A child whose left arm ends below the elbow needs a light arm and hand for holding a drink, a handlebar or a toy. We want a 3D printed prosthetic arm that the wearer drives with the elbow: bending it closes the fingers and thumb, and the hand opens by itself as the elbow straightens. No batteries.

The maker is a volunteer workshop with desktop filament printers, a small laser cutter and hand tools. It cannot heat-form or machine a print afterwards. Each arm is made to one child's measurements; those below are the first wearer's. Children outgrow an arm in about a year, so it must be cheap to replace and simple to repair. It is worn against the skin, indoors and out. It need not fit any standard prosthetic coupling.

| Target or limit | Value |
|---|---|
| Volume | 40 arms a year |
| Materials and bought parts | 40 euros an arm at most |
| Mass | 300 g at most |
| Elbow axis to middle fingertip, to match the other arm | 300 mm, within 15 mm |
| Remaining forearm | 38 mm across, ends 110 mm below the elbow |
| Elbow width | 40 mm |
| Upper arm | 47 mm across; 120 mm free above the elbow axis |
| Elbow torque the child can give | 3 N m |
| Elbow travel | hand open when straight, shut before 90° |
| Payload | 0.5 kg bottle, 65 mm across |
| Push backward on a straight fingertip | 25 N |
| Life | 20,000 hard grips |
| Warmest use | 40 °C |

## Design

**What the elbow has to pay for**

1. **Load cases.** Three cases size the arm.
   - The bottle weighs 0.5 × 9.81 = 4.9 N and must not slip.
   - A 25 N push on the middle fingertip, 150 mm from the wrist, puts 25 × 0.15 = 3.75 N m on the wrist.
   - The child's 3 N m goes into the tendons whenever the hand is shut and the elbow keeps bending.

2. **Five lines, not a linkage.** Rods would have to cross the elbow, wrist and two joints in each digit. Braided line, 0.55 mm thick, does it with holes and grooves. Each digit has its own run.

3. **Where the lines cross the elbow.** They run behind the axis, so bending draws them. I estimate that the digits need 18 mm of line to shut.
   - At a radius of 12 mm the bend to 90° draws only 17 mm.
   - At 30 mm it draws 38 mm, but the lever is about 25 mm in mid-bend, so 3 N m gives only 3 / (5 × 0.025) = 24 N a line.
   - At 18 mm the line between forearm and cuff grows from about 23 to 48 mm, which draws 25 mm.

   I take 18 mm, in a closed guide on the cuff. An open notch further out remains for a wearer with a stiff elbow, who needs travel more than force.

4. **Line load.** The lever falls from 18 mm in mid-bend to 12 mm at 90°. At 80° it is 13.4 mm: 3 / (5 × 0.0134) = 45 N a line. That is the design load, a tenth of the line's 445 N.

**Shells that fit a limb and a printer**

5. **Forearm.** A closed tube would not adjust to the limb. The shell is open, 3.5 mm thick, with a 44 mm bore and 3 mm foam on one side. It opens downward at the wrist, where the pins go in, and twists a quarter turn to open toward the crook of the elbow. Printing it flat and wrapping it warm would save support, but this workshop cannot form prints, so it is printed in its final shape.

6. **Cuff.** It is 65 mm long, with a 55 mm bore and two hinge arms outside the forearm's tabs. Its 14 mm elbow pins spread the tendons' 225 N: 225 / (14 × 2.6) = 6 MPa in the outer eye. The arms are 4 mm thick round the eye and 5 mm at the root. A keel inside the outer arm carries the bending past the cuff's rim.

7. **Wrist.** One piece from elbow to knuckles would force a single print direction on two shapes that want different ones. The palm is therefore separate, held by two 9 mm pins. Square heels on its ears and its rear edge meet blocks on the forearm, leaving 1° of play. Under the 3.75 N m the rear edge bears about 11 mm above the pins: 340 N, or 170 N an ear. The ear's net section is 34 mm², so it sees 5 MPa.

**Digits that close in the right order**

8. **One link, three tips.** All five digits share one 25 mm link. Tips of 43 mm (middle, ring), 37 mm (index, little) and 42 mm (thumb) give the hand its outline. The knuckles step back toward the little finger, so index and middle share a long pin and the other two have short ones.

9. **Opening.** Steel torsion springs would need sizing and anchoring at ten joints. Latex-free orthodontic elastics cost little and change without tools. They start at about 1.2 times their free length. The tip's is the stronger, so the knuckle leads and the finger wraps round the object.

10. **Thumb.** It is rolled 12° to meet the index and middle fingertips. Its line leaves the palm 12.5 mm below the pivot, so the thumb takes about as much line as a finger.

11. **Pins.** The cost limit and the room both speak against bolts: an M5 lock nut is about 5 mm thick and an outer knuckle cheek 3.7 mm. Thirteen printed pins snap in instead. A solid body carries the load; thin prongs only carry the barbs. For the wrist pin, strain while snapping is 1.5 × 1.4 × 0.35 / 9.2² = 0.9%.

12. **Tensioners.** Five adjusters would need a wider box. Three do: one line loops through an eye and serves two fingers, twice, and the thumb has its own. Each square pin is drawn back up to 11 mm by a screw.

**Making 40 a year, each different**

Moulds cannot pay when every arm has its own measurements, so every rigid piece but the screws is filament-printed PLA. It prints accurately and is stiff, and 40 °C is below its softening point of about 55 °C.

- Cuff: solid, on its inner hinge arm, so layers run along the arms. The tendon guide's bore stays free of support.
- Forearm: on its side, layers from wrist to elbow; the tendon channel stands on edge and stays clear.
- Palm: open side down, support under the roof and the thumb's knuckle.
- Links: underside down, layers from pin to pin.
- Tips: flat back down, support under the curved end.
- Pins: solid, lying on a flat, so prongs spring along the layers.
- Caps and rings: solid, bearing face down. Tensioner pins: solid, on their side. Star badge: glued face down.
- Straps: back-to-back hook-and-loop tape, laser cut with sealed edges; five of 20 mm and two of 25 mm.
- Liners: 3 mm self-adhesive foam, laser cut.

Bought: ten latex-free elastics (7.9 mm at the knuckles, 12.7 mm at the tips), three 2.9 × 22 mm tapping screws, and braided line.

**The tendon's way**

Tensioner eye, cuff guide, roofed channel on the forearm, 2 mm tunnels in the palm's roof, under both finger pivots, knot on a bar in the tip. There are no wires.

**Assembly**

1. Clear tunnels and slideways; smooth supported faces.
2. Stick in the liners; glue on the star.
3. Pin tips to links and hook on the tips' elastics.
4. Pin the ring finger to the palm first, because its pin passes through the little finger's place; then little finger, thumb, and index with middle.
5. Hook on the knuckles' elastics.
6. Slide the palm onto the forearm, push the wrist pins out from inside, snap on the caps.
7. Fit tensioner pins and screws to the cuff.
8. Join the cuff to the forearm with elbow pins and rings.
9. String and knot the lines with elbow straight and hand open; even them out with the screws.
10. Thread the straps.

For service, a blade lifts the wrist caps, and tweezers reach the barbs of the fingers' knuckle pins through gaps between the knuckles.

**Check against the brief**

- Volume: met by printing; no tooling. 40 a year is one arm in nine days, and 215 g takes 43 hours even at 5 g an hour.
- Cost: not costed; filament, tape, foam, line, elastics and screws have to be priced before release. Printed pins, elastics, a shared link and three adjusters serve it.
- Mass: estimated at 215 g, perhaps 260 g with thick walls; to be weighed.
- Length: met, 300 mm.
- Forearm: met, but without slack: the liner is 38 mm across inside. It starts 113 mm below the elbow.
- Elbow width: met, 44 mm clear.
- Upper arm: met, 49 mm between the liner's sides; the cuff ends 102 mm above the axis.
- Elbow torque: to be tested. It gives 45 N a line at 80°, the design load, and would give 51 N at 90°. That is above it, so cuff, pins and links have to be worked out again for 51 N.
- Travel: 25 mm drawn against 18 mm needed; I expect the hand to shut near 60°. To be tested, as is whether the elastics reopen it.
- Payload: to be tested with the 65 mm bottle. With 36 N a line, which 3 N m gives at a bend of about 55°, friction of 0.15 and about 290° of bends, 36 × e^(−0.76) = 17 N reaches the tip. I estimate a hold of 7 N against 4.9 N.
- Backward push: to be tested. At the knuckle, 25 × 68 / 8.4 = 200 N bears on 23 mm² of stop, 9 MPa.
- Life: to be tested; I estimate 30,000 hard grips for the cuff, and have no figure yet for the lines and finger pins.
- 40 °C: not shown; to be tested under load. PLA creeps under load below its softening point, and sun heats the navy cuff above the air. If a loaded arm sags in that test, it needs a filament that softens later. A parked car in the sun can soften the arm, so the wearer's family must be warned.
- Skin and weather: foam and the straps' loop side lie on the skin; how they and the adhesive take sweat and rain has to be tried.

Trade-offs I accept, except the first, which must change before an arm goes to a child:
- Nothing limits the pull, so a much harder one can break a finger pin. On a handlebar the child could then lose hold and fall, so the pull on the lines must be limited. That need is missed: the model has no limiter yet. One has to hold the 51 N a line that 3 N m gives at 90°, then yield without letting go, by 25 − 18 = 7 mm when the hand is empty and by more round a handlebar, where the digits take up less line, and do so below the load that breaks a finger pin, which has to be found by test. Springs for 2 × 51 = 102 N don't fit round screws 7.2 mm apart, so the tensioner box has to be laid out afresh.
- The bottle will probably settle askew. I accept this only if no drink spills in the payload test; otherwise the thumb has to be moved.
- The thumb must be set within about 1 mm to meet the fingertips.
- An allergy to latex may first show in wear, so every arm has latex-free elastics, which tend to lose their pull sooner. Their pull and life have to be tested before an arm goes to a child, and a supplier found for the 12.7 mm size.

design.py (build123d, millimetres) builds the pieces and their assembly, and ends with product, the parts list, where each made piece names the folder of its shop programs. Its other words: bodies: what moves as one, the first standing still; joins: how the copies of a body hold; joints: a tree, each at 0 in the pose drawn; after: joints that move first; holds_by: the pair that keeps a setting, or hand, or load; stops: copies that meet at the end of a range; couples: gears, screws, belts and cables; springs: their two ends; cables: drawn only; order: each copy with the way it comes from, and how far; show: about six seconds of the product at work; stands: false if it is held, hung or bolted down; mounted: what a wall, door or bench holds; in_place: wound, tied or threaded where it sits; carries: the load of its use; yearly: how many are made in a year; spec: the ratings, loads, sizes and flows of such a product; drives: what moves each axis; tools: tool points with their payload. Part 1 of 2:

FILE: design.py
"""A child's elbow-driven prosthetic left arm: bending the elbow draws five tendons that close the hand."""

from collections import namedtuple
from math import asin, atan2, copysign, cos, degrees, hypot, radians, sin

from build123d import *


# The arm's frame: origin on the wrist axis, +x to the elbow, +y to the thumb, +z out of the back of the hand.
ROLL, PITCH, LIFT = 19.8, -4.7, 30.3

# Fits of printed pieces
RUN = 0.4  # on the diameter, where a hole turns on its pin
PUSH = 0.2  # on the diameter, where a pin is pushed home
SIDE = 0.3  # between faces that pass each other
LAYER = 0.2  # slanted faces come out stepped by half of this
LEAD = 0.4  # lead-in chamfers
FAR = 80  # reach of a cut that goes right through

# Digits: each piece has its origin on its pivot and points to -x
CURL = 90
FINGER_PITCH, FINGERS_Y, KNUCKLE_Z = 16, -1.5, -2
KNUCKLE_X = {"index": -82, "middle": -82, "ring": -79.5, "little": -70.5}
THUMB_AT, THUMB_SPLAY, THUMB_DIP = (-29, 49.5, -0.5), 27, 49
THUMB_ROLL = 12  # about its own length, which aims it at the index and middle fingertips
GRIP = {"index": (89, 50), "middle": (84, 50), "ring": (90, 70), "little": (90, 70), "thumb": (88, 3)}  # knuckle and tip in the shut hand
LINK_L, TONGUE_W, TONGUE_R, FIN_W = 25, 6, 5.5, 4
FORK_W, SLOT_BACK = TONGUE_W + 2 * SIDE, TONGUE_R + RUN
LINK_ROWS = [(-1, 10, -6, 8.6), (-6, 14, -7, 8.8), (-11.5, 15.2, -7, 8.2), (-17, 13.8, -7, 7), (-22, 9.5, -6, 5.2)]  # x, width, bottom, top
TIP_W, TIP_BACK = 12, 7.7
TIPS = {"Long tip": (43, 15.5), "Short tip": (37, 10.5), "Thumb tip": (42, 11)}  # length, fall of the back
TIP_ROOT = (12.6, 14, 8.2)  # width, height and top of the section at the fork
TIP_BEND, TIP_STEP = 12, 3  # the tip starts to curve this far from its pivot; spacing of its sections
PAD_W, PAD_H = 10, 9
TIP_CURVE, TIP_FULLNESS, DOME_ANGLES = 1.8, 3.4, (0, 28, 55, 80)
FORK_BROW = 55  # where the fork's round end runs up into the back
CHEEK_R, KNUCKLE_W = 6, 14
KNUCKLE_STOP, TIP_STOP = 3, -6  # the shoulders that meet when a joint is straight

# Return bands: latex-free elastics. The tip's is the stronger (8 against 6.5 N mm at straight), so that the knuckle leads;
# both start at only 1.2 times their free length, so that their pull climbs steeply and neither joint runs away
Band = namedtuple("Band", "rear front level wall size ounces")  # hooks and underside from the pivot; free diameter and grade
KNUCKLE_BAND = Band(7, -2, 9, 0.9, 7.9, 8)
TIP_BAND = Band(2.5, -15.5, TONGUE_R, 1.6, 12.7, 14)
BAND_T, LIP, LIP_LAND, GROOVE_W = 1.2, 0.6, 0.4, 7.8

# Tendons and their ways
LINE_D, TUNNEL_D = 0.55, 2
LINE_PULL = 45  # N in each line, when 3 N m of the elbow squeeze the shut hand
LINK_TUNNEL_Z, SHEAVE_R = -3.4, 4.3
LINK_MOUTHS = (-12, -19.5)  # far from the knuckle and near the tip joint, so that the knuckle has the longer lever
DROP_X, GROOVE_END = 11, 20  # behind the knuckle: where the tendon drops, and where its open groove ends
GROOVE_FLOOR, GROOVE_TOP = (7, 14), 21  # above the knuckle: that groove's floor at its two ends, and its cut
DROP_MOUTH = (6.5, 2.8, 3)  # the cross pocket behind the band post: width, length, floor
TIE_BAR, TIE_BAR_D, KNOT_ROOM = (-13, -2.6), 3.6, (13, 5, 1.5)  # room: length, width, roof

# Snap pins: a solid body carries the load, and thin prongs beside it carry the barbs, at 1% of strain or less.
# The barbs stand on a neck, so that they pass the running holes freely
Pin = namedtuple("Pin", "d neck_d flat head_w head_l nose barb prong")  # flat: below the axis
Prong = namedtuple("Prong", "thick taper top length slit heel", defaults=[0])  # taper, heel: how much thicker at the root, and behind the barb
FINGER_PIN = Pin(5, 4.1, 1.9, 6.2, 1.2, 1.2, 0.45, Prong(1.1, 0.4, 1, 9.5, 0.65))
WRIST_PIN = Pin(9, 8.1, 3.1, 13, 1.6, 1.8, 0.45, Prong(1.4, 0, 2.5, 11, 0.9))
ELBOW_PIN = Pin(14, 8.1, 3.1, 17, 1.4, 1.8, 0.7, Prong(0.9, 0.4, 2.5, 11.4, 1, heel=1.1))  # the flexing cuff prises at its ring
PRONG_GAP = 0.5
CAP_RAMP = 0.25  # the wrist pins' barbs slope at 60 deg, so that a blade can prise the closed caps off

# Palm: x, skew, little-finger side, thumb side, top, fullness of the two sides
PALM_BASE, PALM_WALL = KNUCKLE_Z - CHEEK_R, 5
PALM_ROWS = [(-3, 0, -34, 34, 27, 2.5, 3), (-18, 1, -35, 34.5, 26, 2.7, 3.2), (-34, 3, -35, 33.5, 24, 3, 3.5),
             (-50, 7, -34, 32, 20.5, 3.2, 3.5), (-64, 10, -32.8, 30.5, 14, 4, 4.6), (-76.5, 12, -32, 29, 4.5, 5, 6)]
PALM_REAR, PALM_EASE = PALM_ROWS[0][0], 1.2
CHINE_AT, CHINE = 135, (1.2, 1.4, 1.1, 0.5, 0.2, 0.2)  # the crease along the little-finger side: its angle, and how far it stands out at each section
HOLLOW_END = (-60, 10, -27, 25, 7.5, 3, 3.5)
TUNNEL_DEPTH = 2.6
FAN_Y = {"thumb": 11, "index": 4, "middle": -3, "ring": -10, "little": -17}  # where the tendons enter the roof
FAN_SHARES = (0.14, 0.5, 0.9)  # how far they have spread at the next sections
GROOVE_RISE = {"index": 4.1, "middle": 4.8, "ring": 5.2, "little": 4.8}  # their mouths, above the band
THUMB_GROOVE, THUMB_GROOVE_W = [(-25, 13, 22.3), (-32.5, 21, 19.4), (-38.5, 27.5, 14.8)], 3
THUMB_TUNNEL = (20.5, -0.5, 8)  # in the boss
THUMB_MOUTH = -12.5  # below the thumb's pivot: on this long lever the thumb takes as much line as a finger
THUMB_BOSS_ROWS = [(-7, KNUCKLE_W, 9, 6), (7, KNUCKLE_W, 11.5, 6), (29, 20, 14.5, 3)]  # x, width, top, fullness
BUTTRESS_X, BUTTRESS_RADII = 5, (6.5, 5)  # round the thumb's band post, from the pivot's level to the band's
STAR_AT, STAR_LEAN, STAR_TURN = (-34, -5, 24), (1, -8), 176
STAR_R, STAR_RISE, STAR_WAIST = 24, 1.2, 0.4
BADGE_R, BADGE_T, BADGE_POINT = 14.5, 1.6, 0.5

# Wrist
EAR_R, EAR_IN, EAR_OUT, WRIST_IN = 8, 29.5, 34.5, 21
BLOCK_R, BLOCK_ROOT, WRIST_PLAY = 13, 18.5, 1
BLOCK_ROUND = 1.5
BLOCK_FOOT, FOOT_R = -10, 4  # below the ear's heel
CAP_D, CAP_SEAT = 17.5, 2
CAP_H, CAP_ROUND, RING_H, RING_ROUND = 5.4, 3, 4, 1.6

# Forearm: an open shell that twists a quarter turn; printed in its formed shape
SHELL_R, SHELL_T, SHELL_FRONT, SHELL_END = 25.5, 3.5, -EAR_R, 163
SHELL_SINK, SHELL_RUN = 4.5, 150  # its centre moves from below the wrist axis to behind the elbow's over this run
SHELL_STEPS, SKIN_EASE = 12, 1.2
TWIST, TWIST_SPAN = 90, (0, 125)
WRAP = (252, 270)  # where the round ends underneath, at wrist and elbow: far enough for every strap's lower slot
WRIST_GAP = (10, 5)  # the underside is open up to this x, with this corner
LEGS, LEG_SPANS = (2, 22), ((35, 130), (58, 140))  # the upper and the lower straight flank grow over these spans
CHANNEL_SPAN, CHANNEL_TURN, CHANNEL_NOSE = (22, 128.5), (98, 127), 12
CHANNEL_W, CHANNEL_H, CHANNEL_BORE = 16, 3.6, (5.5, 2.2)
CHANNEL_MOUTH = (4.5, 7)  # the round opening in the nose: how far ahead of the full roof, and diameter
FLANK_SLOTS, FLANK_SLOT, FLANK_TURN = (81, 107), (17, 1.4), 172

# Elbow
ELBOW_AT, ELBOW_BACK, ELBOW_BEND = (150, 9, 0), 13, 90
ELBOW_PULL = 30  # mean direction of the tendons across the joint; the pins' round sides are turned to it
TAB_R, TAB_IN, TAB_OUT = 11, 22.3, 27.2  # tabs and pin heads stay behind the shell's inside
REAR_EDGE = [(130, -FAR), (130, -11), (141, ELBOW_AT[1] - TAB_R)]
REAR_ROUND = 7
SCOOP_X, SCOOP_W, SCOOP_ROUND, SCOOP_LIP = 121.5, 28, 5, 3  # room for the point of the elbow
SHOULDER_W, SHOULDER_TOP, SHOULDER_RAMP, SHOULDER_SPAN = 1.5, 29.5, 14, (8, 19)

# Cuff: origin on the elbow axis, +x up the arm; printed in its formed shape
CUFF_SPAN, CUFF_R, CUFF_T, CUFF_Y = (37, 102), 27.5, 3.4, -11
ARM_T, ARM_R, ARM_CORNER, RING_RECESS = 4, 11.5, 7, 0.6
ARM_TOP = CUFF_R + ARM_T
LUG_AT, LUG_R = (-2, -28.5), 12.5
LUG_EDGE = (-13.5, -24)
NOTCH_AT, NOTCH_W, NOTCH_TURN, NOTCH_ROUND = (-4, -29), 3, 168, 1
NOTCH_SEAT, NOTCH_SEAT_D = (-4.5, -30), 5.4
GUIDE_AT, GUIDE_BORE, GUIDE_RISE = (-2, -18, 25.4), (3, 2.6), 25  # the tendons' closed guide under the lug: throat, section, slope
GUIDE_L, GUIDE_W, GUIDE_BELL = 13, 11, 2.5
GUIDE_LIP = 6  # the tunnel's roof ends here, before it thins to a feather edge
RIB_W, RIB_END = 4, 55
SPINE_T, SPINE_RAMP = 1, (10, 14)  # the hinge arms thicken toward the cuff
KEEL_W, KEEL_T, KEEL_SPANS = 10, 2, ((12, 90), (30, 60))  # inside the outer hinge arm, lower than the liner: spans of its foot and its crest
CUFF_CORNER, CUFF_EASE, ROOT_R = 5, 0.8, 5
BOX_Y, BOX_Z, BOX_R, BOX_FRONT, BOX_REAR, BOX_RAKE, BOX_WALL = -15.5, 37.3, 9, 70, CUFF_SPAN[1], 7, 5
BOX_BLENDS = (8, 3)  # its feet: on the cuff's round, which takes the tendons' bending, and beside the strap slots

# Tensioners: two below, one above
TENSIONER_W, TENSIONER_L, TENSIONER_X, TENSIONER_PITCH = 5.8, 27, 59, 7.2
EYE_X, EYE_D, TENSIONER_NOSE = 4, 2.2, 2.4
EYE_GROOVE = 0.7  # sinks the line in each flank, so that the eye can enter the box
TAKE_UP = BOX_REAR - BOX_WALL - TENSIONER_X - TENSIONER_L
TENSIONER_Z = ARM_TOP + SIDE + TENSIONER_W / 2
TENSIONERS = [(BOX_Y + TENSIONER_PITCH / 2, TENSIONER_Z), (BOX_Y, TENSIONER_Z + TENSIONER_PITCH), (BOX_Y - TENSIONER_PITCH / 2, TENSIONER_Z)]
SCREW_D, SCREW_L, SCREW_PITCH, SCREW_HEAD, PILOT_D, PILOT_L, SCREW_HOLE = 2.9, 22, 1.3, (5.5, 2.4), 2.3, 20.5, 3.4

# Straps of back-to-back tape, loops on the face toward the skin and hooks on the other; a loop is the y, z and radius of the end that is folded back
STRAP_T, SLOT_W, FOLD_R, EDGE_R = 1.5, 3.4, 3.1, 2.7
FOLDS = [(-3, 0.4), (3.2, 0.2)]  # centres of the folds round the upper and the lower bar, along and out of the wall from the slot
STRAP_W, STRAP_X, STRAP_PITCH, STRAP_Y = 20, 25, 24.5, 8
LOWER_BAR = 10  # the lower slots from the rim
STRAP_LAP = 45  # one end lies this far on the other, loops on hooks: 70 to 90 N against a pull of about 20
STRAP_LOOPS = [(20, 29, 9), (18, 27, 8), (17, 31, 9), (15.5, 27.5, 6.5), (16.5, 32, 8.5)]
CUFF_STRAP_W, CUFF_STRAP_X, CUFF_SLOT_Y = 25, (54, 82.5), -1
CUFF_LOOPS = [(6.5, 38.5, 7), (8, 35, 7)]

# Foam liners: outer radius, and steps of length and angle
LINER_T, LINER_INSET, LINER_FROM = 3, 6, 85
FOREARM_LINER = (SHELL_R - SHELL_T, [(STRAP_PITCH, 140), (2 * STRAP_PITCH + 9, 150)])
CUFF_LINER = (CUFF_R, [(CUFF_SPAN[1] - CUFF_SPAN[0] - 2 * LINER_INSET, 170)])


# Places

LIE = Pos(0, 0, LIFT) * Rot(0, PITCH, 0) * Rot(ROLL, 0, 0)
ARM = Location()
CUFF = Pos(ELBOW_AT) * Rot(0, 0, -ELBOW_BACK)
GUIDE = Pos(GUIDE_AT) * Rot(0, -GUIDE_RISE, 0)
THUMB_BOSS = Pos(THUMB_AT) * Rot(0, 0, -90 - THUMB_SPLAY)
STAR_SEAT = Pos(STAR_AT) * Rot(*STAR_LEAN, 0)
SOCKETS = {name: Pos(x, FINGERS_Y + (1.5 - k) * FINGER_PITCH, KNUCKLE_Z) for k, (name, x) in enumerate(KNUCKLE_X.items())}
THUMB_TILT = Rot(0, -THUMB_DIP, 0) * Rot(-THUMB_ROLL, 0, 0)
SOCKETS["thumb"] = THUMB_BOSS * THUMB_TILT
ENDS = {name: place * Pos(-LINK_L, 0, 0) for name, place in SOCKETS.items()}
STRAP_XS = [STRAP_X + k * STRAP_PITCH for k in range(len(STRAP_LOOPS))]


def across(start, way):
    """A pin's place: its head at y = start, its nose toward way * y, its own y toward way * z, its round side to +x."""
    return Plane((0, start, 0), x_dir=(0, way, 0), z_dir=(1, 0, 0)).location


TIP_PIN = across(-TIP_W / 2, 1) * Rot(180, 0, 0)
TIP_NECK, KNUCKLE_NECK, ARM_NECK = (TIP_W - TONGUE_W) / 2, 2 * FINGER_PIN.nose + SIDE, CAP_SEAT + WRIST_PIN.nose + PUSH
LONG_PIN_L = KNUCKLE_W + FINGER_PITCH
LONG_PIN = SOCKETS["index"] * across(KNUCKLE_W / 2, -1)
KNUCKLE_PINS = [SOCKETS[name] * across(-KNUCKLE_W / 2, 1) for name in ("ring", "little", "thumb")]
WRIST_PINS = [across(way * WRIST_IN, way) for way in (1, -1)]
WRIST_CAPS = [Plane((0, way * (EAR_OUT + PUSH / 2), 0), z_dir=(0, way, 0)).location for way in (1, -1)]
ELBOW_PINS = [Pos(ELBOW_AT) * Plane((0, 0, way * TAB_IN), x_dir=(0, 0, way), z_dir=polar(1, ELBOW_PULL)).location for way in (1, -1)]
ELBOW_RINGS = [Pos(ELBOW_AT) * Plane((0, 0, way * (ARM_TOP - RING_RECESS + SIDE)), z_dir=(0, 0, way)).location for way in (1, -1)]
WRIST_PIN_L = EAR_OUT + PUSH + CAP_SEAT + WRIST_PIN.nose - WRIST_IN
ELBOW_PIN_L = ARM_TOP - RING_RECESS + SIDE + CAP_SEAT + PUSH / 2 + ELBOW_PIN.nose - TAB_IN
TENSIONER_PLACES = [CUFF * Pos(TENSIONER_X, y, z) for y, z in TENSIONERS]
SCREW_PLACES = [CUFF * Pos(BOX_REAR - SCREW_HEAD[1], y, z) * Rot(0, 90, 0) for y, z in TENSIONERS]

ON_BASE = (Align.CENTER, Align.CENTER, Align.MIN)
FROM_X = (Align.MIN, Align.CENTER, Align.CENTER)


def spot(place, x=0, y=0, z=0):
    return (place * Pos(x, y, z)).position


def polar(radius, angle):
    return Vector(radius * cos(radians(angle)), radius * sin(radians(angle)))


def eased(x, start, end):
    t = min(max((x - start) / (end - start), 0), 1)
    return t * t * (3 - 2 * t)


# Shared features

def patch(x0, x1, y0, y1, mode=Mode.ADD):
    """A rectangle by its sides, in the open sketch."""
    with Locations(((x0 + x1) / 2, (y0 + y1) / 2)):
        Rectangle(abs(x1 - x0), abs(y1 - y0), mode=mode)


def outline(*corners, mode=Mode.ADD):
    """A polygon by its corners, in the open sketch."""
    corners = [tuple(corner)[:2] for corner in corners]
    area = sum(a[0] * b[1] - a[1] * b[0] for a, b in zip(corners, corners[1:] + corners[:1]))
    Polygon(*(corners if area > 0 else corners[::-1]), align=None, mode=mode)


def squircle(angle, fullness):
    """A point of a unit outline: fullness 2 is a circle, 6 nearly a square."""
    way = polar(1, angle)
    return way * (abs(way.X) ** fullness + abs(way.Y) ** fullness) ** (-1 / fullness)


def oval(x, width, bottom, top, fullness=2.8):
    """A digit's section."""
    units = [squircle(22.5 * k - 90, fullness) for k in range(16)]
    points = [(width / 2 * unit.X, (top + bottom + (top - bottom) * unit.Y) / 2) for unit in units]
    with BuildSketch(Plane.YZ.offset(x)) as section:
        make_face(Edge.make_spline(points, periodic=True, parameters=list(range(len(points) + 1))))
    return section.sketch


def bore(diameter, length):
    """A hole along y with a lead-in at both mouths."""
    r, half = diameter / 2, length / 2
    with BuildPart() as hole:
        with BuildSketch():
            outline((0, -half), (r + LEAD, -half), (r, LEAD - half), (r, half - LEAD), (r + LEAD, half), (0, half))
        revolve(axis=Axis.Y)
    return hole.part


def band_hook(face, hook, level, root):
    """A fin from its stop face to a round end, whose lip leans out over the band."""
    way = copysign(1, hook - face)
    with BuildPart() as fin:
        with BuildSketch(Plane.XY.offset(root)):
            patch(face, hook, -FIN_W / 2, FIN_W / 2)
            with Locations((hook, 0)):
                Circle(FIN_W / 2)
        extrude(amount=level + BAND_T - root)
        for rise in (0, LIP):
            with BuildSketch(Plane.XY.offset(level + BAND_T + rise)):
                patch(face, hook + way * rise, -FIN_W / 2, FIN_W / 2)
                with Locations((hook + way * rise, 0)):
                    Circle(FIN_W / 2)
        loft(ruled=True)
        extrude(fin.faces().sort_by(Axis.Z)[-1], amount=LIP_LAND)
    return fin.part


def band_groove(band):
    with BuildPart() as groove:
        with BuildSketch(Plane.XY.offset(band.level)):
            with Locations(((band.rear + band.front) / 2, 0)):
                SlotCenterToCenter(band.rear - band.front + LIP, GROOVE_W)
        extrude(amount=GROOVE_W)
    return groove.part


def pin_head(x0, x1, pin, play=0):
    """A pin's squared head, or with play its pocket, in the open part."""
    with Locations((x0, 0, (pin.d / 2 - pin.flat) / 2)):
        Box(x1 - x0, pin.head_w + play, pin.d / 2 + pin.flat + play, align=FROM_X)


def snap_pin(length, neck, pin, sides, ramp=0, round_head=False):
    """A pin along x that prints on its flat and takes the heavy load on its round side: head, journal, neck, and a prong on the given sides of y.
    Each barb is the neck's circle moved sideways, so that it passes the neck's bore when its prong gives."""
    r, land, prong = pin.neck_d / 2, length - pin.nose, pin.prong
    root, shoulder, back = length - prong.length, length - neck, r - prong.thick - prong.heel
    heel = [(shoulder - prong.heel, r - prong.thick), (shoulder, back)] * bool(prong.heel)
    inside = [(root, r - prong.thick), *heel, (length, back)]
    outside = [(length, r), (shoulder, r), (root, r + prong.taper)]
    room = [(x, y - prong.slit) for x, y in inside] + [(x, y + PRONG_GAP) for x, y in outside]
    point = [(length, 0), (length, r - pin.barb), (land + ramp + SIDE, r)]
    with BuildPart() as barb:
        with BuildSketch():
            outline((land, 0), *point, (land + ramp, r), *[(land, r - pin.barb)] * bool(ramp))
        revolve(axis=Axis.X)
    with BuildPart() as barbs:
        with Locations(*[(0, side * pin.barb, 0) for side in sides]):
            add(barb.part)
        with BuildSketch(Plane.YZ):
            for side in sides:
                patch(side * back, side * pin.d, -pin.flat, prong.top)
        extrude(amount=length, mode=Mode.INTERSECT)
    with BuildPart() as body:
        with BuildSketch():
            outline((0, 0), *point, (shoulder + LEAD, r), (shoulder, r + LEAD), (shoulder, pin.d / 2), (0, pin.d / 2))
            if round_head:
                outline((0, 0), (pin.head_l, 0), (pin.head_l, pin.head_w / 2), (LEAD, pin.head_w / 2), (0, pin.head_w / 2 - LEAD))
        revolve(axis=Axis.X)
        if not round_head:
            pin_head(0, pin.head_l, pin)
        split(bisect_by=Plane.XY.offset(-pin.flat))
        # Slits that free the prongs, beside and above them; a journal that is wide enough bridges over them
        with BuildSketch(Plane.XY.offset(prong.top)):
            for side in sides:
                outline(*[(x, side * y) for x, y in room])
                outline(*[(x, side * y) for x, y in inside + outside], mode=Mode.SUBTRACT)
        extrude(amount=-pin.d, mode=Mode.SUBTRACT)
        for start, height in ((root, PRONG_GAP), (shoulder if pin.d / 2 > r + PRONG_GAP else root, pin.d)):
            with BuildSketch(Plane.XY.offset(prong.top)):
                for side in sides:
                    outline(*[(x, side * y) for x, y in room])
                patch(start, length, -pin.d, pin.d, mode=Mode.INTERSECT)
            extrude(amount=height, mode=Mode.SUBTRACT)
        add(barbs.part)
    return body.part


def pin_seat(length, neck):
    """A finger pin's seat along x: keyed pocket for the head, push-fit bores for journal and neck, room for the barb."""
    pin = FINGER_PIN
    r, neck_r = (pin.d + PUSH) / 2, (pin.neck_d + PUSH) / 2
    ledge, step, end = length - pin.nose - PUSH / 2, length - neck + PUSH / 2, length + RUN
    with BuildPart() as seat:
        with BuildSketch():
            outline((0, 0), (end, 0), (end, r + PUSH), (ledge, r + PUSH), (ledge, neck_r),
                    (step + pin.barb, neck_r), (step, r), (pin.head_l, r), (pin.head_l, pin.flat), (0, pin.flat))
        revolve(axis=Axis.X)
        pin_head(-pin.head_l, pin.head_l, pin, RUN)
    return seat.part


# Digits

def make_finger_link():
    with BuildPart() as link:
        loft([oval(*row) for row in LINK_ROWS])
        # Flat underside, and room for the palm's cheeks and the tip's fork over the whole curl
        with BuildSketch(Plane.XZ):
            patch(-FAR, FAR, -FAR, -TONGUE_R)
            for x, r in ((0, CHEEK_R + RUN), (-LINK_L, TONGUE_R + RUN)):
                with Locations((x, 0)):
                    Circle(r)
                patch(x - r, x + r, -FAR, 0)
        extrude(amount=FAR, both=True, mode=Mode.SUBTRACT)
        # Tongues
        with BuildSketch(Plane.XZ):
            with Locations((-LINK_L / 2, 0)):
                SlotCenterToCenter(LINK_L, 2 * TONGUE_R)
        extrude(amount=TONGUE_W / 2, both=True)
        # Band hooks, whose faces are the stops
        add(band_hook(KNUCKLE_STOP, KNUCKLE_BAND.front, KNUCKLE_BAND.level, root=SHEAVE_R))
        with Locations((-LINK_L, 0, 0)):
            add(band_groove(TIP_BAND), mode=Mode.SUBTRACT)
            add(band_hook(TIP_STOP, TIP_BAND.rear, TIP_BAND.level, root=TONGUE_R / 2))
        with BuildSketch(Plane.XZ):
            outline((TIP_STOP - LINK_L, TONGUE_R / 2), (-SHEAVE_R - LINK_L, 0), (-SHEAVE_R - LINK_L, TONGUE_R / 2))
        extrude(amount=FIN_W / 2, both=True)
        with Locations((0, 0, 0), (-LINK_L, 0, 0)):
            add(bore(FINGER_PIN.d + RUN, TONGUE_W), mode=Mode.SUBTRACT)
        # Tendon grooves under the tongues, and the tunnel between them
        with BuildSketch(Plane.XZ):
            roof = LINK_TUNNEL_Z + TUNNEL_D / 2
            outline((TONGUE_R, -SHEAVE_R), (-TUNNEL_D, -SHEAVE_R), *[(x, roof) for x in LINK_MOUTHS],
                    (TUNNEL_D - LINK_L, -SHEAVE_R), (-TONGUE_R - LINK_L, -SHEAVE_R), (-LINK_L, -FAR), (0, -FAR))
            with Locations((sum(LINK_MOUTHS) / 2, roof - TUNNEL_D - TONGUE_R / 2)):
                RectangleRounded(LINK_MOUTHS[0] - LINK_MOUTHS[1], TONGUE_R, 2 * SIDE, mode=Mode.SUBTRACT)
        extrude(amount=TUNNEL_D / 2, both=True, mode=Mode.SUBTRACT)
    return link.part


def fingertip(length, fall):
    dome = PAD_W / 2
    pad, back = length - dome, TONGUE_R + 1
    count = round((pad + back) / TIP_STEP)
    stations = [((pad + back) * k / count - back, 1) for k in range(count)]
    stations += [(pad + polar(dome, angle).Y, polar(1, angle).X) for angle in DOME_ANGLES]
    sections = []
    for out, size in stations:
        slim, curved = eased(out, TIP_STEP, pad), max(out - TIP_BEND, 0) / (length - TIP_BEND)
        width, height = (root + (end - root) * slim for root, end in zip(TIP_ROOT, (PAD_W, PAD_H)))
        middle = TIP_ROOT[2] - fall * curved ** TIP_CURVE - height / 2
        sections.append(oval(-out, size * width, middle - size * height / 2, middle + size * height / 2, TIP_FULLNESS - slim))
    with BuildPart() as tip:
        loft(sections)
        # Flat back and flanks, round fork ends
        with BuildSketch(Plane.XZ):
            Circle(TONGUE_R)
            outline((0, -TONGUE_R), polar(TONGUE_R, FORK_BROW), (-1, TIP_BACK), (-FAR, TIP_BACK), (-FAR, -FAR), (TIE_BAR[0], -TONGUE_R))
        extrude(amount=TIP_W / 2, both=True, mode=Mode.INTERSECT)
        with Locations((TIP_STOP, 0, 0)):
            Box(FAR, FORK_W, FAR, align=FROM_X, mode=Mode.SUBTRACT)
        add(band_groove(TIP_BAND), mode=Mode.SUBTRACT)
        add(band_hook(TIP_STOP, TIP_BAND.front, TIP_BAND.level, root=SHEAVE_R))
        add(TIP_PIN * pin_seat(TIP_W, TIP_NECK), mode=Mode.SUBTRACT)
        # Recess and tie bar for the tendon's knot
        with BuildSketch(Plane.XY.offset(KNOT_ROOM[2])):
            with Locations((TIP_STOP, 0)):
                SlotOverall(2 * KNOT_ROOM[0], KNOT_ROOM[1])
        extrude(amount=-FAR, mode=Mode.SUBTRACT)
        with BuildSketch(Plane.XZ):
            with Locations(TIE_BAR):
                Circle(TIE_BAR_D / 2)
        extrude(amount=FORK_W / 2, both=True)
    return tip.part


def make_long_tip():
    return fingertip(*TIPS["Long tip"])


def make_short_tip():
    return fingertip(*TIPS["Short tip"])


def make_thumb_tip():
    return fingertip(*TIPS["Thumb tip"])


# A finger pin has one prong, toward the back of the hand, where the link doesn't bear

def make_tip_pin():
    return snap_pin(TIP_W, TIP_NECK, FINGER_PIN, [-1])


def make_knuckle_pin():
    return snap_pin(KNUCKLE_W, KNUCKLE_NECK, FINGER_PIN, [1])


def make_long_knuckle_pin():
    return snap_pin(LONG_PIN_L, KNUCKLE_NECK, FINGER_PIN, [-1])


def stretched(band):
    """An elastic over its two hooks."""
    with BuildPart() as loop:
        with BuildSketch(Plane.XY.offset(band.level)):
            with Locations(((band.rear + band.front) / 2, 0)):
                SlotCenterToCenter(band.rear - band.front, FIN_W + 2 * band.wall)
                SlotCenterToCenter(band.rear - band.front, FIN_W, mode=Mode.SUBTRACT)
        extrude(amount=BAND_T)
    return loop.part


def make_knuckle_band():
    return stretched(KNUCKLE_BAND)


def make_tip_band():
    return stretched(TIP_BAND)


# Palm

def palm_section(x, skew, y0, y1, top, full0, full1, base=PALM_BASE, chine=0):
    """An arch on a flat base."""
    angles = range(0, 181, 15)
    units = [squircle(angle, full1 if angle < 90 else full0) for angle in angles]
    points = [Vector((y0 + y1 + (y1 - y0) * unit.X) / 2, base + (top - base) * unit.Y) for unit in units]
    crease = angles.index(CHINE_AT)
    points[crease] += polar(chine, CHINE_AT)
    arches = [points[:crease + 1], points[crease:]] if chine else [points]
    with BuildSketch(Plane((x, 0, 0), x_dir=polar(1, 90 + skew), z_dir=polar(1, skew))) as section:
        make_face([*[Edge.make_spline(arch, parameters=list(range(len(arch)))) for arch in arches], Edge.make_line(points[-1], points[0])])
    return section.sketch


def in_roof(row, y):
    """The point of a palm section that lies at a tunnel's depth under the skin."""
    x, skew, y0, y1, top, full0, full1 = row
    out = (2 * y - y0 - y1) / (y1 - y0)
    n = full1 if out > 0 else full0
    return Vector(x, 0, PALM_BASE + (top - PALM_BASE) * (1 - abs(out) ** n) ** (1 / n) - TUNNEL_DEPTH) + polar(y, 90 + skew)


def tunnel_ways(name):
    """A tendon's tunnels through the palm's roof, from the wrist on. The thumb's has two, with an open groove between."""
    entry = in_roof(PALM_ROWS[0], FAN_Y[name]) + Vector(1, 0, 0)
    if name == "thumb":
        start, crest, end = map(Vector, THUMB_GROOVE)
        return [[entry, in_roof(PALM_ROWS[1], FAN_Y[name]), start + (crest - start).normalized()],
                [end + (crest - end).normalized(), spot(THUMB_BOSS, *THUMB_TUNNEL), spot(SOCKETS[name], CHEEK_R - 1, 0, THUMB_MOUTH)]]
    lane = SOCKETS[name].position.Y
    inside = [in_roof(row, FAN_Y[name] + (lane - FAN_Y[name]) * share) for row, share in zip(PALM_ROWS[1:], FAN_SHARES)]
    return [[entry, *inside, spot(SOCKETS[name], GROOVE_END - 2, 0, KNUCKLE_BAND.level + GROOVE_RISE[name])]]


def star(radius):
    with BuildSketch() as shape:
        outline(*[polar(radius * (STAR_WAIST if k % 2 else 1), STAR_TURN + 36 * k) for k in range(10)])
    return shape.sketch


def knuckle_socket():
    """What one digit needs cut from the palm: the slot for its tongue, and the groove for its band."""
    with BuildPart() as socket:
        with BuildSketch(Plane.XZ):
            Circle(SLOT_BACK)
            patch(-2 * CHEEK_R, SLOT_BACK, -2 * CHEEK_R, 0)
            patch(-2 * CHEEK_R, KNUCKLE_STOP, 0, 3 * CHEEK_R)
        extrude(amount=FORK_W / 2, both=True)
        add(band_groove(KNUCKLE_BAND))
    return socket.part


def tendon_drop():
    """A finger tendon's way from its open groove down behind the band post and round a bar."""
    bar = DROP_X - TUNNEL_D / 2 - SLOT_BACK
    with BuildPart() as drop:
        with BuildSketch(Plane.XZ):
            rear = DROP_X + TUNNEL_D / 2
            outline((0, -2 * CHEEK_R), (rear, -2 * CHEEK_R), (rear, GROOVE_FLOOR[0]), (GROOVE_END, GROOVE_FLOOR[1]), (GROOVE_END, GROOVE_TOP),
                    (SLOT_BACK + bar, GROOVE_TOP), (SLOT_BACK + bar, bar / 2 - SHEAVE_R), (0, bar / 2 - SHEAVE_R))
            with Locations((SLOT_BACK + bar / 2, bar / 2 - SHEAVE_R)):
                Circle(bar / 2, mode=Mode.SUBTRACT)
        extrude(amount=(TUNNEL_D + PUSH) / 2, both=True)
        width, length, floor = DROP_MOUTH
        with BuildSketch(Plane.XY.offset(floor)):
            with Locations((DROP_X + (length - TUNNEL_D) / 2, 0)):
                SlotOverall(width, length, rotation=90)
        extrude(amount=GROOVE_TOP - floor)
    return drop.part


def make_palm():
    with BuildPart() as skin:
        loft([palm_section(*row, chine=chine) for row, chine in zip(PALM_ROWS, CHINE)])
        fillet([edge for edge in skin.faces().sort_by(Axis.X)[-1].edges() if edge.center().Z > 0], PALM_EASE)
    with BuildPart() as relief:
        # Raised star that follows the back of the hand
        extrude(Pos(*STAR_AT[:2], 0) * star(STAR_R), amount=FAR)
        add(Pos(0, 0, STAR_RISE) * skin.part, mode=Mode.INTERSECT)
    with BuildPart() as boss:
        # Thumb boss: it twists into a round nose that points down, notched underneath for the link's full curl
        sections = [palm_section(x, 0, -width / 2, width / 2, top, fullness, fullness, base=-2 * CHEEK_R) for x, width, top, fullness in THUMB_BOSS_ROWS]
        nose = THUMB_TILT * Rot(0, THUMB_DIP, 0)
        loft([nose * sections[0], nose * sections[1], sections[2]], ruled=True)
        with BuildSketch(Plane(THUMB_TILT * Plane.XZ.location)):
            Circle(CHEEK_R)
            outline((0, CHEEK_R), (0, -CHEEK_R), (CHEEK_R, -CHEEK_R), (CHEEK_R, -FAR), (FAR, -FAR), (FAR, CHEEK_R))
        extrude(amount=FAR, both=True, mode=Mode.INTERSECT)
        split(bisect_by=Plane.XY.offset(PALM_BASE - THUMB_AT[2]))
    with BuildPart() as palm:
        add(skin.part)
        add(relief.part)
        extrude(STAR_SEAT * star(BADGE_R + RUN), amount=PALM_WALL, mode=Mode.SUBTRACT)
        # Knuckles, stepped back toward the little finger
        for name in KNUCKLE_X:
            to_thumb, to_little = ((KNUCKLE_W if name == outer else FINGER_PITCH) / 2 for outer in ("index", "little"))
            with BuildSketch(Plane(SOCKETS[name] * Plane.XZ.offset(-to_thumb).location)):
                Circle(CHEEK_R)
                outline((0, -CHEEK_R), (2 * CHEEK_R, -CHEEK_R), (2 * CHEEK_R, 0), (CHEEK_R, CHEEK_R), (0, CHEEK_R))
            extrude(amount=to_thumb + to_little)
        # Room above the little finger's cheek for the hood of its link
        with BuildSketch(Plane(SOCKETS["little"] * Plane.XZ.location)):
            patch(-CHEEK_R, 0, 0, 2 * CHEEK_R)
            Circle(CHEEK_R, mode=Mode.SUBTRACT)
        extrude(amount=KNUCKLE_W / 2, both=True, mode=Mode.SUBTRACT)
        add(THUMB_BOSS * boss.part)
        # A buttress carries the thumb's stop up to its band, as the back of the hand does the fingers'
        with Locations(SOCKETS["thumb"] * Pos(BUTTRESS_X, 0, 0)):
            Cone(*BUTTRESS_RADII, KNUCKLE_BAND.level, align=ON_BASE)
        # Open hollow underneath
        rows = [(x + (k == 0), skew, y0 + PALM_WALL, y1 - PALM_WALL, top - PALM_WALL, *n) for k, (x, skew, y0, y1, top, *n) in enumerate(PALM_ROWS[:4])]
        loft([palm_section(*row, base=PALM_BASE - 1) for row in (*rows, HOLLOW_END)], mode=Mode.SUBTRACT)
        # Wrist ears with square heels, faced on both sides
        with BuildSketch(Plane.XZ.offset(EAR_IN), Plane.XZ.offset(-EAR_OUT)):
            Circle(EAR_R)
            patch(-EAR_R, EAR_R, PALM_BASE, 0)
        extrude(amount=EAR_OUT - EAR_IN)
        with BuildSketch(Plane.XZ):
            patch(SHELL_FRONT - 1, FAR, -FAR, EAR_R + 1)
        extrude(amount=EAR_IN, both=True, mode=Mode.SUBTRACT)
        with BuildSketch(Plane.XZ.offset(EAR_OUT), Plane.XZ.offset(-EAR_OUT - CAP_H)):
            Circle(CAP_D / 2 + RUN)
        extrude(amount=CAP_H, mode=Mode.SUBTRACT)
        with Locations(*[(0, way * (EAR_IN + EAR_OUT) / 2, 0) for way in (1, -1)]):
            add(bore(WRIST_PIN.d + PUSH, EAR_OUT - EAR_IN), mode=Mode.SUBTRACT)
        # Sockets, band posts and pin seats
        with Locations(*SOCKETS.values()):
            add(knuckle_socket(), mode=Mode.SUBTRACT)
            add(band_hook(KNUCKLE_STOP, KNUCKLE_BAND.rear, KNUCKLE_BAND.level, root=TONGUE_R))
        with Locations(*[SOCKETS[name] for name in KNUCKLE_X]):
            add(tendon_drop(), mode=Mode.SUBTRACT)
        add(LONG_PIN * pin_seat(LONG_PIN_L, KNUCKLE_NECK), mode=Mode.SUBTRACT)
        with Locations(*KNUCKLE_PINS):
            add(pin_seat(KNUCKLE_W, KNUCKLE_NECK), mode=Mode.SUBTRACT)
        # Gaps between the knuckles, where tweezers reach the barb to take a finger off
        for place, length in zip((LONG_PIN, *KNUCKLE_PINS[:2]), (LONG_PIN_L, KNUCKLE_W, KNUCKLE_W)):
            with BuildSketch(Plane(place)):
                patch(length - FINGER_PIN.nose - PUSH / 2, length + (FINGER_PITCH - KNUCKLE_W) / 2, -2 * CHEEK_R, 2 * CHEEK_R)
            extrude(amount=-CHEEK_R - 1, mode=Mode.SUBTRACT)
        # The thumb's tendon crosses the shoulder of the palm in an open groove
        start, end = Vector(THUMB_GROOVE[0]), Vector(THUMB_GROOVE[-1])
        with BuildSketch(Plane(start, x_dir=(0, 0, 1), z_dir=(end - start).cross(Vector(0, 0, -1)))):
            floor = [(z - start.Z - TUNNEL_D / 2 - PUSH, hypot(x - start.X, y - start.Y)) for x, y, z in THUMB_GROOVE]
            outline(*floor, (PALM_WALL, floor[-1][1]), (PALM_WALL, 0))
        extrude(amount=THUMB_GROOVE_W / 2, both=True, mode=Mode.SUBTRACT)
        # Tendon tunnels
        for points in [points for name in SOCKETS for points in tunnel_ways(name)]:
            with BuildLine(mode=Mode.PRIVATE):
                way = Spline(points)
            with BuildSketch(Plane(way @ 0, z_dir=way % 0)):
                Circle(TUNNEL_D / 2)
            sweep(path=way, mode=Mode.SUBTRACT)
    return palm.part


def make_star():
    with BuildPart() as badge:
        extrude(star(BADGE_R), amount=BADGE_T)
        fillet(badge.edges().filter_by(Axis.Z).sort_by_distance((0, 0, 0))[5:], BADGE_POINT)
    return badge.part


# Wrist and elbow pivots

def make_wrist_pin():
    return snap_pin(WRIST_PIN_L, ARM_NECK, WRIST_PIN, [1, -1], CAP_RAMP)


def make_elbow_pin():
    return snap_pin(ELBOW_PIN_L, ARM_NECK, ELBOW_PIN, [1, -1], round_head=True)


def retainer(pin, height, rounding):
    """A ring that snaps behind a pin's barbs, which lie sunk in it; one that is higher than the ring closes over them."""
    r, room = (pin.neck_d + PUSH) / 2, pin.neck_d / 2 + pin.barb + RUN
    with BuildPart() as ring:
        Cylinder(CAP_D / 2, height, align=ON_BASE)
        fillet(ring.edges().sort_by(Axis.Z)[-1], rounding)
        with BuildSketch(Plane.XZ):
            outline((0, 0), (r + LEAD, 0), (r, LEAD), (r, CAP_SEAT), (room, CAP_SEAT), (room, RING_H), (room - LEAD, RING_H + LEAD), (0, RING_H + LEAD))
        revolve(axis=Axis.Z, mode=Mode.SUBTRACT)
    return ring.part


def make_wrist_cap():
    return retainer(WRIST_PIN, CAP_H, CAP_ROUND)


def make_elbow_ring():
    return retainer(ELBOW_PIN, RING_H, RING_ROUND)


# Forearm

def shell_at(x):
    """The shell's centre (y, z), twist and flank lengths at x."""
    centre = Vector(-SHELL_SINK * x / SHELL_RUN, SHELL_SINK * (x / SHELL_RUN - 1))
    return centre, TWIST * eased(x, *TWIST_SPAN), [LEGS[0] + (LEGS[1] - LEGS[0]) * eased(x, *span) for span in LEG_SPANS]


def shell_sweep(x):
    """The angle that the shell's round covers at x."""
    return WRAP[0] + (WRAP[1] - WRAP[0] - TWIST) * eased(x, *TWIST_SPAN)


def shell_plane(x, angle):
    """Across the shell at x, about its centre, turned by angle from +y toward +z."""
    centre, way = shell_at(x)[0], polar(1, angle)
    return Plane((x, centre.X, centre.Y), x_dir=(0, way.X, way.Y), z_dir=(1, 0, 0))


LINER_START = shell_plane(STRAP_X + STRAP_PITCH / 2, 0).origin
SHELL_AXIS = shell_plane(SHELL_RUN, 0).origin - LINER_START
FOREARM_LINER_PLACE = Plane(LINER_START, x_dir=SHELL_AXIS, z_dir=SHELL_AXIS.cross(Vector(0, 1, 0))).location * Rot(LINER_FROM, 0, 0)
CUFF_LINER_PLACE = CUFF * Pos(CUFF_SPAN[0] + LINER_INSET, CUFF_Y, 0) * Rot(180 - LINER_FROM, 0, 0)


def trough(plane, radius, wall, legs, sweep=180, round_rims=False):
    """A round from the plane's x onward, with a straight flank at each end."""
    with BuildSketch(plane) as section:
        with BuildLine():
            ends = [(0, polar(1, -90), legs[0]), (sweep, polar(1, sweep + 90), legs[1])]
            for r in (radius, radius - wall):
                ThreePointArc(polar(r, 0), polar(r, sweep / 2), polar(r, sweep))
                for angle, way, leg in ends:
                    Line(polar(r, angle), polar(r, angle) + way * leg)
            for angle, way, leg in ends:
                outer, inner = (polar(r, angle) + way * leg for r in (radius, radius - wall))
                if round_rims:
                    ThreePointArc(outer, (outer + inner + way * wall) / 2, inner)
                else:
                    Line(outer, inner)
        make_face()
    return section.sketch


def vault(plane, foot, top, width):
    with BuildSketch(plane) as section:
        with BuildLine():
            crown = ThreePointArc((foot, -width / 2), (top, 0), (foot, width / 2))
            Line(crown @ 1, crown @ 0)
        make_face()
    return section.sketch


def channel_bore(plane):
    with BuildSketch(plane) as section:
        with Locations((SHELL_R + (PUSH + CHANNEL_BORE[1]) / 2, 0)):
            SlotOverall(*CHANNEL_BORE, rotation=90)
    return section.sketch


def channel_plane(x):
    """Across the tendon channel at x, its own x pointing out of the shell."""
    (x0, x1), (a0, a1) = CHANNEL_SPAN, CHANNEL_TURN
    return shell_plane(x, a0 + (a1 - a0) * (x - x0) / (x1 - x0))


def channel_planes(x0, x1):
    return [channel_plane(x0 + (x1 - x0) * k / 4) for k in range(5)]


def on_wall(x, run):
    """The middle of the wall and the angle of its normal, run mm round from where the upper flank meets the round."""
    centre, twist, _ = shell_at(x)
    r = SHELL_R - SHELL_T / 2
    round_part = min(max(run, 0), radians(shell_sweep(x)) * r)
    angle = twist + degrees(round_part / r)
    return centre + polar(r, angle) + polar(run - round_part, angle + 90), angle


def lower_rim(x):
    """The run along the wall to the centre of the lower rim."""
    return radians(shell_sweep(x)) * (SHELL_R - SHELL_T / 2) + shell_at(x)[2][1]


def strap_slots(x):
    """The upper and the lower slot of the strap at x."""
    upper = min((on_wall(x, run / 2) for run in range(-2 * LEGS[1], 2 * LEGS[1])), key=lambda slot: abs(slot[0].X - STRAP_Y))
    return [upper, on_wall(x, lower_rim(x) - LOWER_BAR)]


def make_forearm():
    ex, ey, _ = ELBOW_AT
    stations = [SHELL_FRONT + (SHELL_END - SHELL_FRONT) * k / SHELL_STEPS for k in range(SHELL_STEPS + 1)]
    with BuildPart() as beyond:
        # All that lies behind the rear edge, with its round ends and the scoop for the elbow
        with BuildSketch() as plan:
            outline(*REAR_EDGE, (ex, ey - TAB_R), (ex, FAR), (ex + FAR, FAR), (ex + FAR, -FAR))
            with Locations((ex, ey)):
                Circle(TAB_R, mode=Mode.SUBTRACT)
            fillet([plan.vertices().sort_by_distance((*corner, 0))[0] for corner in REAR_EDGE[1:]], REAR_ROUND)
        extrude(amount=FAR, both=True)
        rear, corner_y = REAR_EDGE[1]
        with BuildSketch(Plane.XZ.offset(SHELL_T - corner_y)) as scoop:
            patch(SCOOP_X, ex, -SCOOP_W / 2, SCOOP_W / 2)
            patch(rear, ex, -FAR, FAR)
            fillet([corner for corner in scoop.vertices().group_by(Axis.X)[1] if abs(corner.Y) < SCOOP_W], SCOOP_LIP)
            fillet(scoop.vertices().group_by(Axis.X)[0], SCOOP_ROUND)
        extrude(amount=FAR / 2)
    stop = PALM_REAR + polar(BLOCK_R, WRIST_PLAY).Y
    with BuildPart() as block:
        # A wrist block, rounded outside, with the cup for the palm's ear
        with BuildSketch(Plane.XZ.offset(WRIST_IN)):
            Circle(BLOCK_R)
            with Locations((BLOCK_R / 2, (BLOCK_FOOT + FOOT_R) / 2)):
                RectangleRounded(BLOCK_R, FOOT_R - BLOCK_FOOT, FOOT_R)
            patch(-FAR, FAR, BLOCK_FOOT, FAR, mode=Mode.INTERSECT)
        extrude(amount=EAR_OUT - WRIST_IN)
        fillet(block.edges().group_by(Axis.Y)[0], BLOCK_ROUND)
        with BuildSketch(Plane.XZ):
            Circle(EAR_R + RUN)
            patch(-FAR, stop, -FAR, FAR)
            patch(-FAR, EAR_R, -FAR, 0)
            patch(-FAR, 0, 0, EAR_R + RUN)
        extrude(amount=FAR, mode=Mode.SUBTRACT)
    with BuildPart() as forearm:
        loft([trough(shell_plane(x, shell_at(x)[1]), SHELL_R, SHELL_T, shell_at(x)[2], shell_sweep(x), round_rims=True) for x in stations])
        add(beyond.part, mode=Mode.SUBTRACT)
        # The rear edge is rounded all along, for the skin
        cut = [edge for face in forearm.faces() if face.geom_type != GeomType.BSPLINE and face.center().X > 0 for edge in face.edges()]
        fillet([edge for edge in cut if cut.count(edge) == 1], SKIN_EASE)
        # Open under the wrist, where the pins go in
        with BuildSketch(Plane.XZ):
            with Locations((WRIST_GAP[0] - FAR / 2, PALM_BASE - 1 - FAR / 2)):
                RectangleRounded(FAR, FAR, WRIST_GAP[1])
        extrude(amount=FAR, mode=Mode.SUBTRACT)
        # Elbow tabs, thickened on the outside only
        with BuildSketch(Plane.XY.offset(TAB_IN + SHELL_T / 2), Plane.XY.offset(-TAB_OUT)):
            with Locations((ex, ey)):
                Circle(TAB_R - SKIN_EASE - SIDE)
        extrude(amount=TAB_OUT - TAB_IN - SHELL_T / 2)
        # Roofed tendon channel, whose nose runs out into the shell
        foot, start = SHELL_R - SHELL_T + 1, CHANNEL_SPAN[0] - CHANNEL_NOSE
        roofs = [vault(plane, foot, SHELL_R + CHANNEL_H, CHANNEL_W) for plane in channel_planes(*CHANNEL_SPAN)]
        loft(roofs)
        loft([vault(channel_plane(start), foot, SHELL_R - PUSH, CHANNEL_W), roofs[0]])
        loft([channel_bore(plane) for plane in channel_planes(start, CHANNEL_SPAN[1] + 1)], mode=Mode.SUBTRACT)
        mouth = channel_plane(CHANNEL_SPAN[0] - CHANNEL_MOUTH[0])
        with BuildSketch(Plane(mouth.from_local_coords((SHELL_R + PUSH, 0)), z_dir=mouth.x_dir)):
            Circle(CHANNEL_MOUTH[1] / 2)
        extrude(amount=CHANNEL_H, mode=Mode.SUBTRACT)
        # The ramp that the lug meets when the elbow is stretched; the closed fingers end the bend
        nose, foot = spot(CUFF, -ARM_R), SHELL_R - 2
        along = (spot(CUFF, *LUG_EDGE) - nose).normalized()
        with BuildSketch(Plane(nose + along * SHOULDER_SPAN[0], x_dir=Vector(0, 0, 1).cross(along), z_dir=along)):
            outline((-LAYER / 2, foot), (-LAYER / 2, SHOULDER_TOP), (-SHOULDER_W, SHOULDER_TOP), (-SHOULDER_RAMP, foot))
        extrude(amount=SHOULDER_SPAN[1] - SHOULDER_SPAN[0])
        # Wrist pads, and the blocks that cup the palm's ears; their tops run into the shell
        with BuildSketch(Plane.XZ.offset(WRIST_IN), Plane.XZ.offset(SIDE - EAR_IN)):
            patch(SHELL_FRONT, EAR_R + 1, BLOCK_FOOT, EAR_R + RUN)
        extrude(amount=EAR_IN - SIDE - WRIST_IN)
        add([block.part, block.part.mirror(Plane.XZ)])
        with BuildSketch(Plane.XZ.offset(BLOCK_ROOT), Plane.XZ.offset(-WRIST_IN)):
            Circle(BLOCK_R)
            patch(stop, FAR, EAR_R + RUN, FAR, mode=Mode.INTERSECT)
        extrude(amount=WRIST_IN - BLOCK_ROOT)
        # Pin holes with a flat, and pockets that sink the heads
        for pin, places in ((WRIST_PIN, WRIST_PINS), (ELBOW_PIN, ELBOW_PINS)):
            with BuildSketch(*[Plane(place * Plane.YZ.location) for place in places]):
                Circle((pin.d + PUSH) / 2)
                patch(-FAR, FAR, -FAR, -pin.flat - PUSH, mode=Mode.SUBTRACT)
            extrude(amount=EAR_IN - WRIST_IN, mode=Mode.SUBTRACT)
        with BuildSketch(*[Plane(place * Plane.XZ.location) for place in WRIST_PINS]):
            head_l, floor, roof = WRIST_PIN.head_l, -WRIST_PIN.flat - SIDE, WRIST_PIN.d / 2 + SIDE
            patch(-2 * head_l, head_l + LAYER / 2, floor, roof)
        extrude(amount=(WRIST_PIN.head_w + RUN) / 2, both=True, mode=Mode.SUBTRACT)
        with BuildSketch(*[Plane(place * Plane.YZ.location) for place in ELBOW_PINS]):
            Circle((ELBOW_PIN.head_w + PUSH) / 2)
            patch(-FAR, FAR, -FAR, -ELBOW_PIN.flat - PUSH, mode=Mode.SUBTRACT)
        extrude(amount=ELBOW_PIN.head_l, both=True, mode=Mode.SUBTRACT)
        # Strap slots
        for x in STRAP_XS:
            with BuildSketch(Plane.YZ.offset(x)):
                for middle, angle in strap_slots(x):
                    with Locations(middle):
                        Rectangle(2 * SHELL_T, SLOT_W, rotation=angle)
            extrude(amount=(STRAP_W + 1) / 2, both=True, mode=Mode.SUBTRACT)
        for x in FLANK_SLOTS:
            with BuildSketch(shell_plane(x, FLANK_TURN)):
                patch(SHELL_R - 2 * SHELL_T, SHELL_R + 1, -FLANK_SLOT[1] / 2, FLANK_SLOT[1] / 2)
            extrude(amount=FLANK_SLOT[0] / 2, both=True, mode=Mode.SUBTRACT)
    return forearm.part

# Cuff

def make_cuff():
    front, rear = CUFF_SPAN
    outer = CUFF_R + CUFF_T
    wall = trough(Plane((front, CUFF_Y, 0), x_dir=(0, 0, 1), z_dir=(1, 0, 0)), outer, CUFF_T, [ARM_R - CUFF_Y] * 2)
    with BuildPart() as box:
        # Round-topped tensioner box with a raked mouth
        with BuildSketch(Plane.YZ.offset(BOX_FRONT)) as profile:
            with Locations((BOX_Y, BOX_Z)):
                Circle(BOX_R)
            patch(BOX_Y - BOX_R, BOX_Y + BOX_R, CUFF_R - ARM_T, BOX_Z)
            # Its feet blend into the cuff
            with Locations((CUFF_Y, 0)):
                Circle(outer - LAYER)
            for way, blend in zip((-1, 1), BOX_BLENDS):
                fillet(profile.vertices().sort_by_distance((BOX_Y + way * BOX_R, CUFF_R, 0))[0], blend)
            patch(BOX_Y - BOX_R - BOX_BLENDS[0], BOX_Y + BOX_R + BOX_BLENDS[1] + 1, 0, FAR, mode=Mode.INTERSECT)
            with Locations((CUFF_Y, 0)):
                Circle(CUFF_R + 1, mode=Mode.SUBTRACT)
        extrude(amount=BOX_REAR - BOX_FRONT)
        fillet(box.edges().filter_by(GeomType.CIRCLE).group_by(Axis.X)[-1].sort_by(Axis.Z)[-1], 1)
        with BuildSketch(Plane.XZ):
            outline((BOX_FRONT, ARM_TOP), (BOX_FRONT + BOX_RAKE, BOX_Z + BOX_R + 1), (BOX_FRONT, BOX_Z + BOX_R + 1))
        extrude(amount=FAR, both=True, mode=Mode.SUBTRACT)
    with BuildPart() as fairlead:
        # The lug's notch and its seat, with rounded edges: led through here, the tendons shut the hand after only 40 deg, for a stiff elbow
        with BuildSketch(Plane.XY.offset(CUFF_R)):
            Circle(FAR)
            with Locations(Vector(NOTCH_AT) + polar(LUG_R, NOTCH_TURN)):
                SlotCenterToCenter(2 * LUG_R, NOTCH_W, rotation=NOTCH_TURN, mode=Mode.SUBTRACT)
            with Locations(NOTCH_SEAT):
                Circle(NOTCH_SEAT_D / 2, mode=Mode.SUBTRACT)
        extrude(amount=ARM_T)
        fillet([edge for face in fairlead.faces().filter_by(Axis.Z) for edge in face.inner_wires()[0].edges()], NOTCH_ROUND)
    with BuildPart() as spine:
        # The thick root of a hinge arm, with its ramp and a rib along the cuff
        edge, bay = CUFF_Y - RIB_W / 2, (front + 1, CUFF_Y + RIB_W / 2)
        with BuildSketch(Plane.XY.offset(CUFF_R)) as plan:
            outline((SPINE_RAMP[0], ARM_R), (SPINE_RAMP[0], edge), (RIB_END, edge), (RIB_END, bay[1]), bay, (bay[0], ARM_R))
            fillet(plan.vertices().sort_by_distance((*bay, 0))[0], ARM_CORNER)
        extrude(amount=ARM_T + SPINE_T)
        chamfer(spine.edges().group_by(Axis.Z)[-1], 2 * LEAD)
        with BuildSketch(Plane.XZ):
            outline((SPINE_RAMP[0], ARM_TOP), (SPINE_RAMP[1], ARM_TOP + SPINE_T), (SPINE_RAMP[0], ARM_TOP + 2 * SPINE_T))
            # The rib runs out below the tensioners' way in
            outline((front, ARM_TOP + SPINE_T), (front + RIB_W, ARM_TOP), (RIB_END, outer - LAYER), (RIB_END, ARM_TOP + 2 * SPINE_T))
        extrude(amount=FAR, both=True, mode=Mode.SUBTRACT)
    with BuildPart() as keel:
        # The keel leads the tendons' bending past the cuff's rim, from the hinge arm to the box
        for depth, (x0, x1) in zip((0, KEEL_T), KEEL_SPANS):
            with BuildSketch(Plane.XY.offset(CUFF_R - depth)):
                patch(x0, x1, edge, edge + KEEL_W - depth)
        loft(ruled=True)
        fillet([crest for crest in keel.edges() if crest.center().Z < CUFF_R - LAYER], SKIN_EASE)
    with BuildPart() as root:
        # The cuff's wall runs into the outer hinge arm round a corner
        with BuildSketch() as corner:
            patch(front - 2 * ROOT_R, rear, edge, CUFF_Y)
            patch(front, rear, edge - 2 * ROOT_R, edge)
            fillet(corner.vertices().sort_by_distance((front, edge, 0))[0], ROOT_R)
        extrude(amount=outer)
        extrude(wall, amount=2 * ROOT_R, both=True, mode=Mode.INTERSECT)
    with BuildPart() as outer_arm:
        # Outer hinge arm, with the lug
        with BuildSketch(Plane.XY.offset(CUFF_R)) as arm:
            neck = (LUG_AT[0] + LUG_R, edge)
            outline((0, ARM_R), (-ARM_R, 0), LUG_EDGE, (neck[0], LUG_AT[1]), neck, (front, edge), (front, ARM_R))
            fillet(arm.vertices().sort_by_distance((*neck, 0))[0], ARM_CORNER)
            Circle(ARM_R)
            with Locations(LUG_AT):
                Circle(LUG_R)
        extrude(amount=ARM_T)
        chamfer(outer_arm.edges().group_by(Axis.Z)[-1], LEAD)
        add(fairlead.part, mode=Mode.INTERSECT)
    with BuildPart() as guide:
        # The guide's boss lies beside the forearm's tab, and no further in
        with BuildSketch(Plane.XY.offset(TAB_IN)):
            with Locations((GUIDE_AT[0] - GUIDE_BELL + GUIDE_L / 2, GUIDE_AT[1])):
                RectangleRounded(GUIDE_L, GUIDE_W, GUIDE_BELL)
        extrude(amount=CUFF_R - TAB_IN)
        fillet(guide.edges().group_by(Axis.Z)[0], SKIN_EASE)
    with BuildPart() as cuff:
        extrude(wall, amount=rear - front, dir=(1, 0, 0))
        add(root.part)
        fillet(cuff.edges().filter_by(Axis.Z).group_by(Axis.X)[-1], CUFF_CORNER)
        # Eased rim on the side of the skin
        rim = [(edge, edge @ 0.5 - Vector(0, CUFF_Y)) for edge in cuff.edges()]
        chamfer([edge for edge, middle in rim if abs(middle.Y) > 1 and hypot(min(middle.Y, 0), middle.Z) < CUFF_R + LAYER], CUFF_EASE)
        # Plain inner hinge arm
        with BuildSketch(Plane.XY.offset(-ARM_TOP)):
            Circle(ARM_R)
            outline((0, ARM_R), (0, -ARM_R), (SPINE_RAMP[0], edge), (SPINE_RAMP[0], ARM_R))
        extrude(amount=ARM_T)
        add(outer_arm.part)
        add([spine.part, spine.part.mirror(Plane.XY)])
        add(keel.part)
        add(box.part)
        add(guide.part)
        # The guide's tunnel: a bell mouth toward the forearm, then up through the lug to the tensioners
        with BuildSketch(Plane(GUIDE)):
            half = GUIDE_BORE[0] / 2
            patch(-2 * GUIDE_BELL, 0, -half - GUIDE_BELL, half + GUIDE_BELL)
            with Locations((0, half + GUIDE_BELL), (0, -half - GUIDE_BELL)):
                Circle(GUIDE_BELL, mode=Mode.SUBTRACT)
            patch(0, 2 * GUIDE_L, -half, half)
        extrude(amount=GUIDE_BORE[1] / 2, both=True, mode=Mode.SUBTRACT)
        with BuildSketch(Plane.XY.offset(ARM_TOP)):
            patch(GUIDE_LIP, GUIDE_AT[0] + GUIDE_L, GUIDE_AT[1] - half, GUIDE_AT[1] + half)
        extrude(amount=-GUIDE_BORE[1] / 2, mode=Mode.SUBTRACT)
        # Pivot holes and ring recesses
        with Locations(*[Pos(0, 0, way * (CUFF_R + (ARM_T - RING_RECESS) / 2)) * Rot(90, 0, 0) for way in (1, -1)]):
            add(bore(ELBOW_PIN.d + RUN, ARM_T - RING_RECESS), mode=Mode.SUBTRACT)
        with Locations((0, 0, ARM_TOP), (0, 0, -ARM_TOP)):
            Cylinder(CAP_D / 2 + SIDE, 2 * RING_RECESS, mode=Mode.SUBTRACT)
        # Slideways, and screw holes that sink the heads
        with BuildSketch(Plane.YZ.offset(BOX_REAR - BOX_WALL)):
            with Locations(*TENSIONERS):
                RectangleRounded(TENSIONER_W + SIDE, TENSIONER_W + SIDE + LAYER, 2 * LEAD)  # a layer more, for the face that is printed on support
        extrude(amount=-TAKE_UP - TENSIONER_L - 1, mode=Mode.SUBTRACT)
        for diameter, depth in ((SCREW_HOLE, BOX_WALL), (SCREW_HEAD[0] + RUN, SCREW_HEAD[1])):
            with BuildSketch(Plane.YZ.offset(BOX_REAR)):
                with Locations(*TENSIONERS):
                    Circle(diameter / 2)
            extrude(amount=-depth, mode=Mode.SUBTRACT)
        # Strap slots
        with BuildSketch():
            with Locations(*[(x, CUFF_SLOT_Y) for x in CUFF_STRAP_X]):
                RectangleRounded(CUFF_STRAP_W + 1, SLOT_W, SLOT_W / 3)
        extrude(amount=ARM_TOP, both=True, mode=Mode.SUBTRACT)
    return cuff.part


def make_tensioner_pin():
    with BuildPart() as pin:
        Box(TENSIONER_L, TENSIONER_W, TENSIONER_W, align=FROM_X)
        fillet(pin.edges().filter_by(Axis.Y).group_by(Axis.X)[0], TENSIONER_NOSE)
        chamfer([edge for edge in pin.edges() if abs(edge.center().Y) > 1 or edge.center().X > TENSIONER_L - 1], 2 * LEAD)
        with Locations((EYE_X, 0, 0)):
            add(bore(EYE_D, TENSIONER_W), mode=Mode.SUBTRACT)
        with BuildSketch(Plane.YZ):
            with Locations((TENSIONER_W / 2, 0), (-TENSIONER_W / 2, 0)):
                Circle(EYE_GROOVE)
        extrude(amount=EYE_X, mode=Mode.SUBTRACT)
        with BuildSketch(Plane.YZ.offset(TENSIONER_L)):
            Circle(PILOT_D / 2)
        extrude(amount=-PILOT_L, mode=Mode.SUBTRACT)
    return pin.part


def make_tensioner_screw():
    with BuildPart() as screw:
        with BuildSketch(Plane.XZ):
            r, (head_d, head_h) = SCREW_D / 2, SCREW_HEAD
            outline((0, -SCREW_L), (0.3, -SCREW_L), (r, 2.3 - SCREW_L), (r, 0), (head_d / 2, 0), (head_d / 2, head_h - 1), (head_d / 2 - 1, head_h), (0, head_h))
        revolve(axis=Axis.Z)
    return screw.part
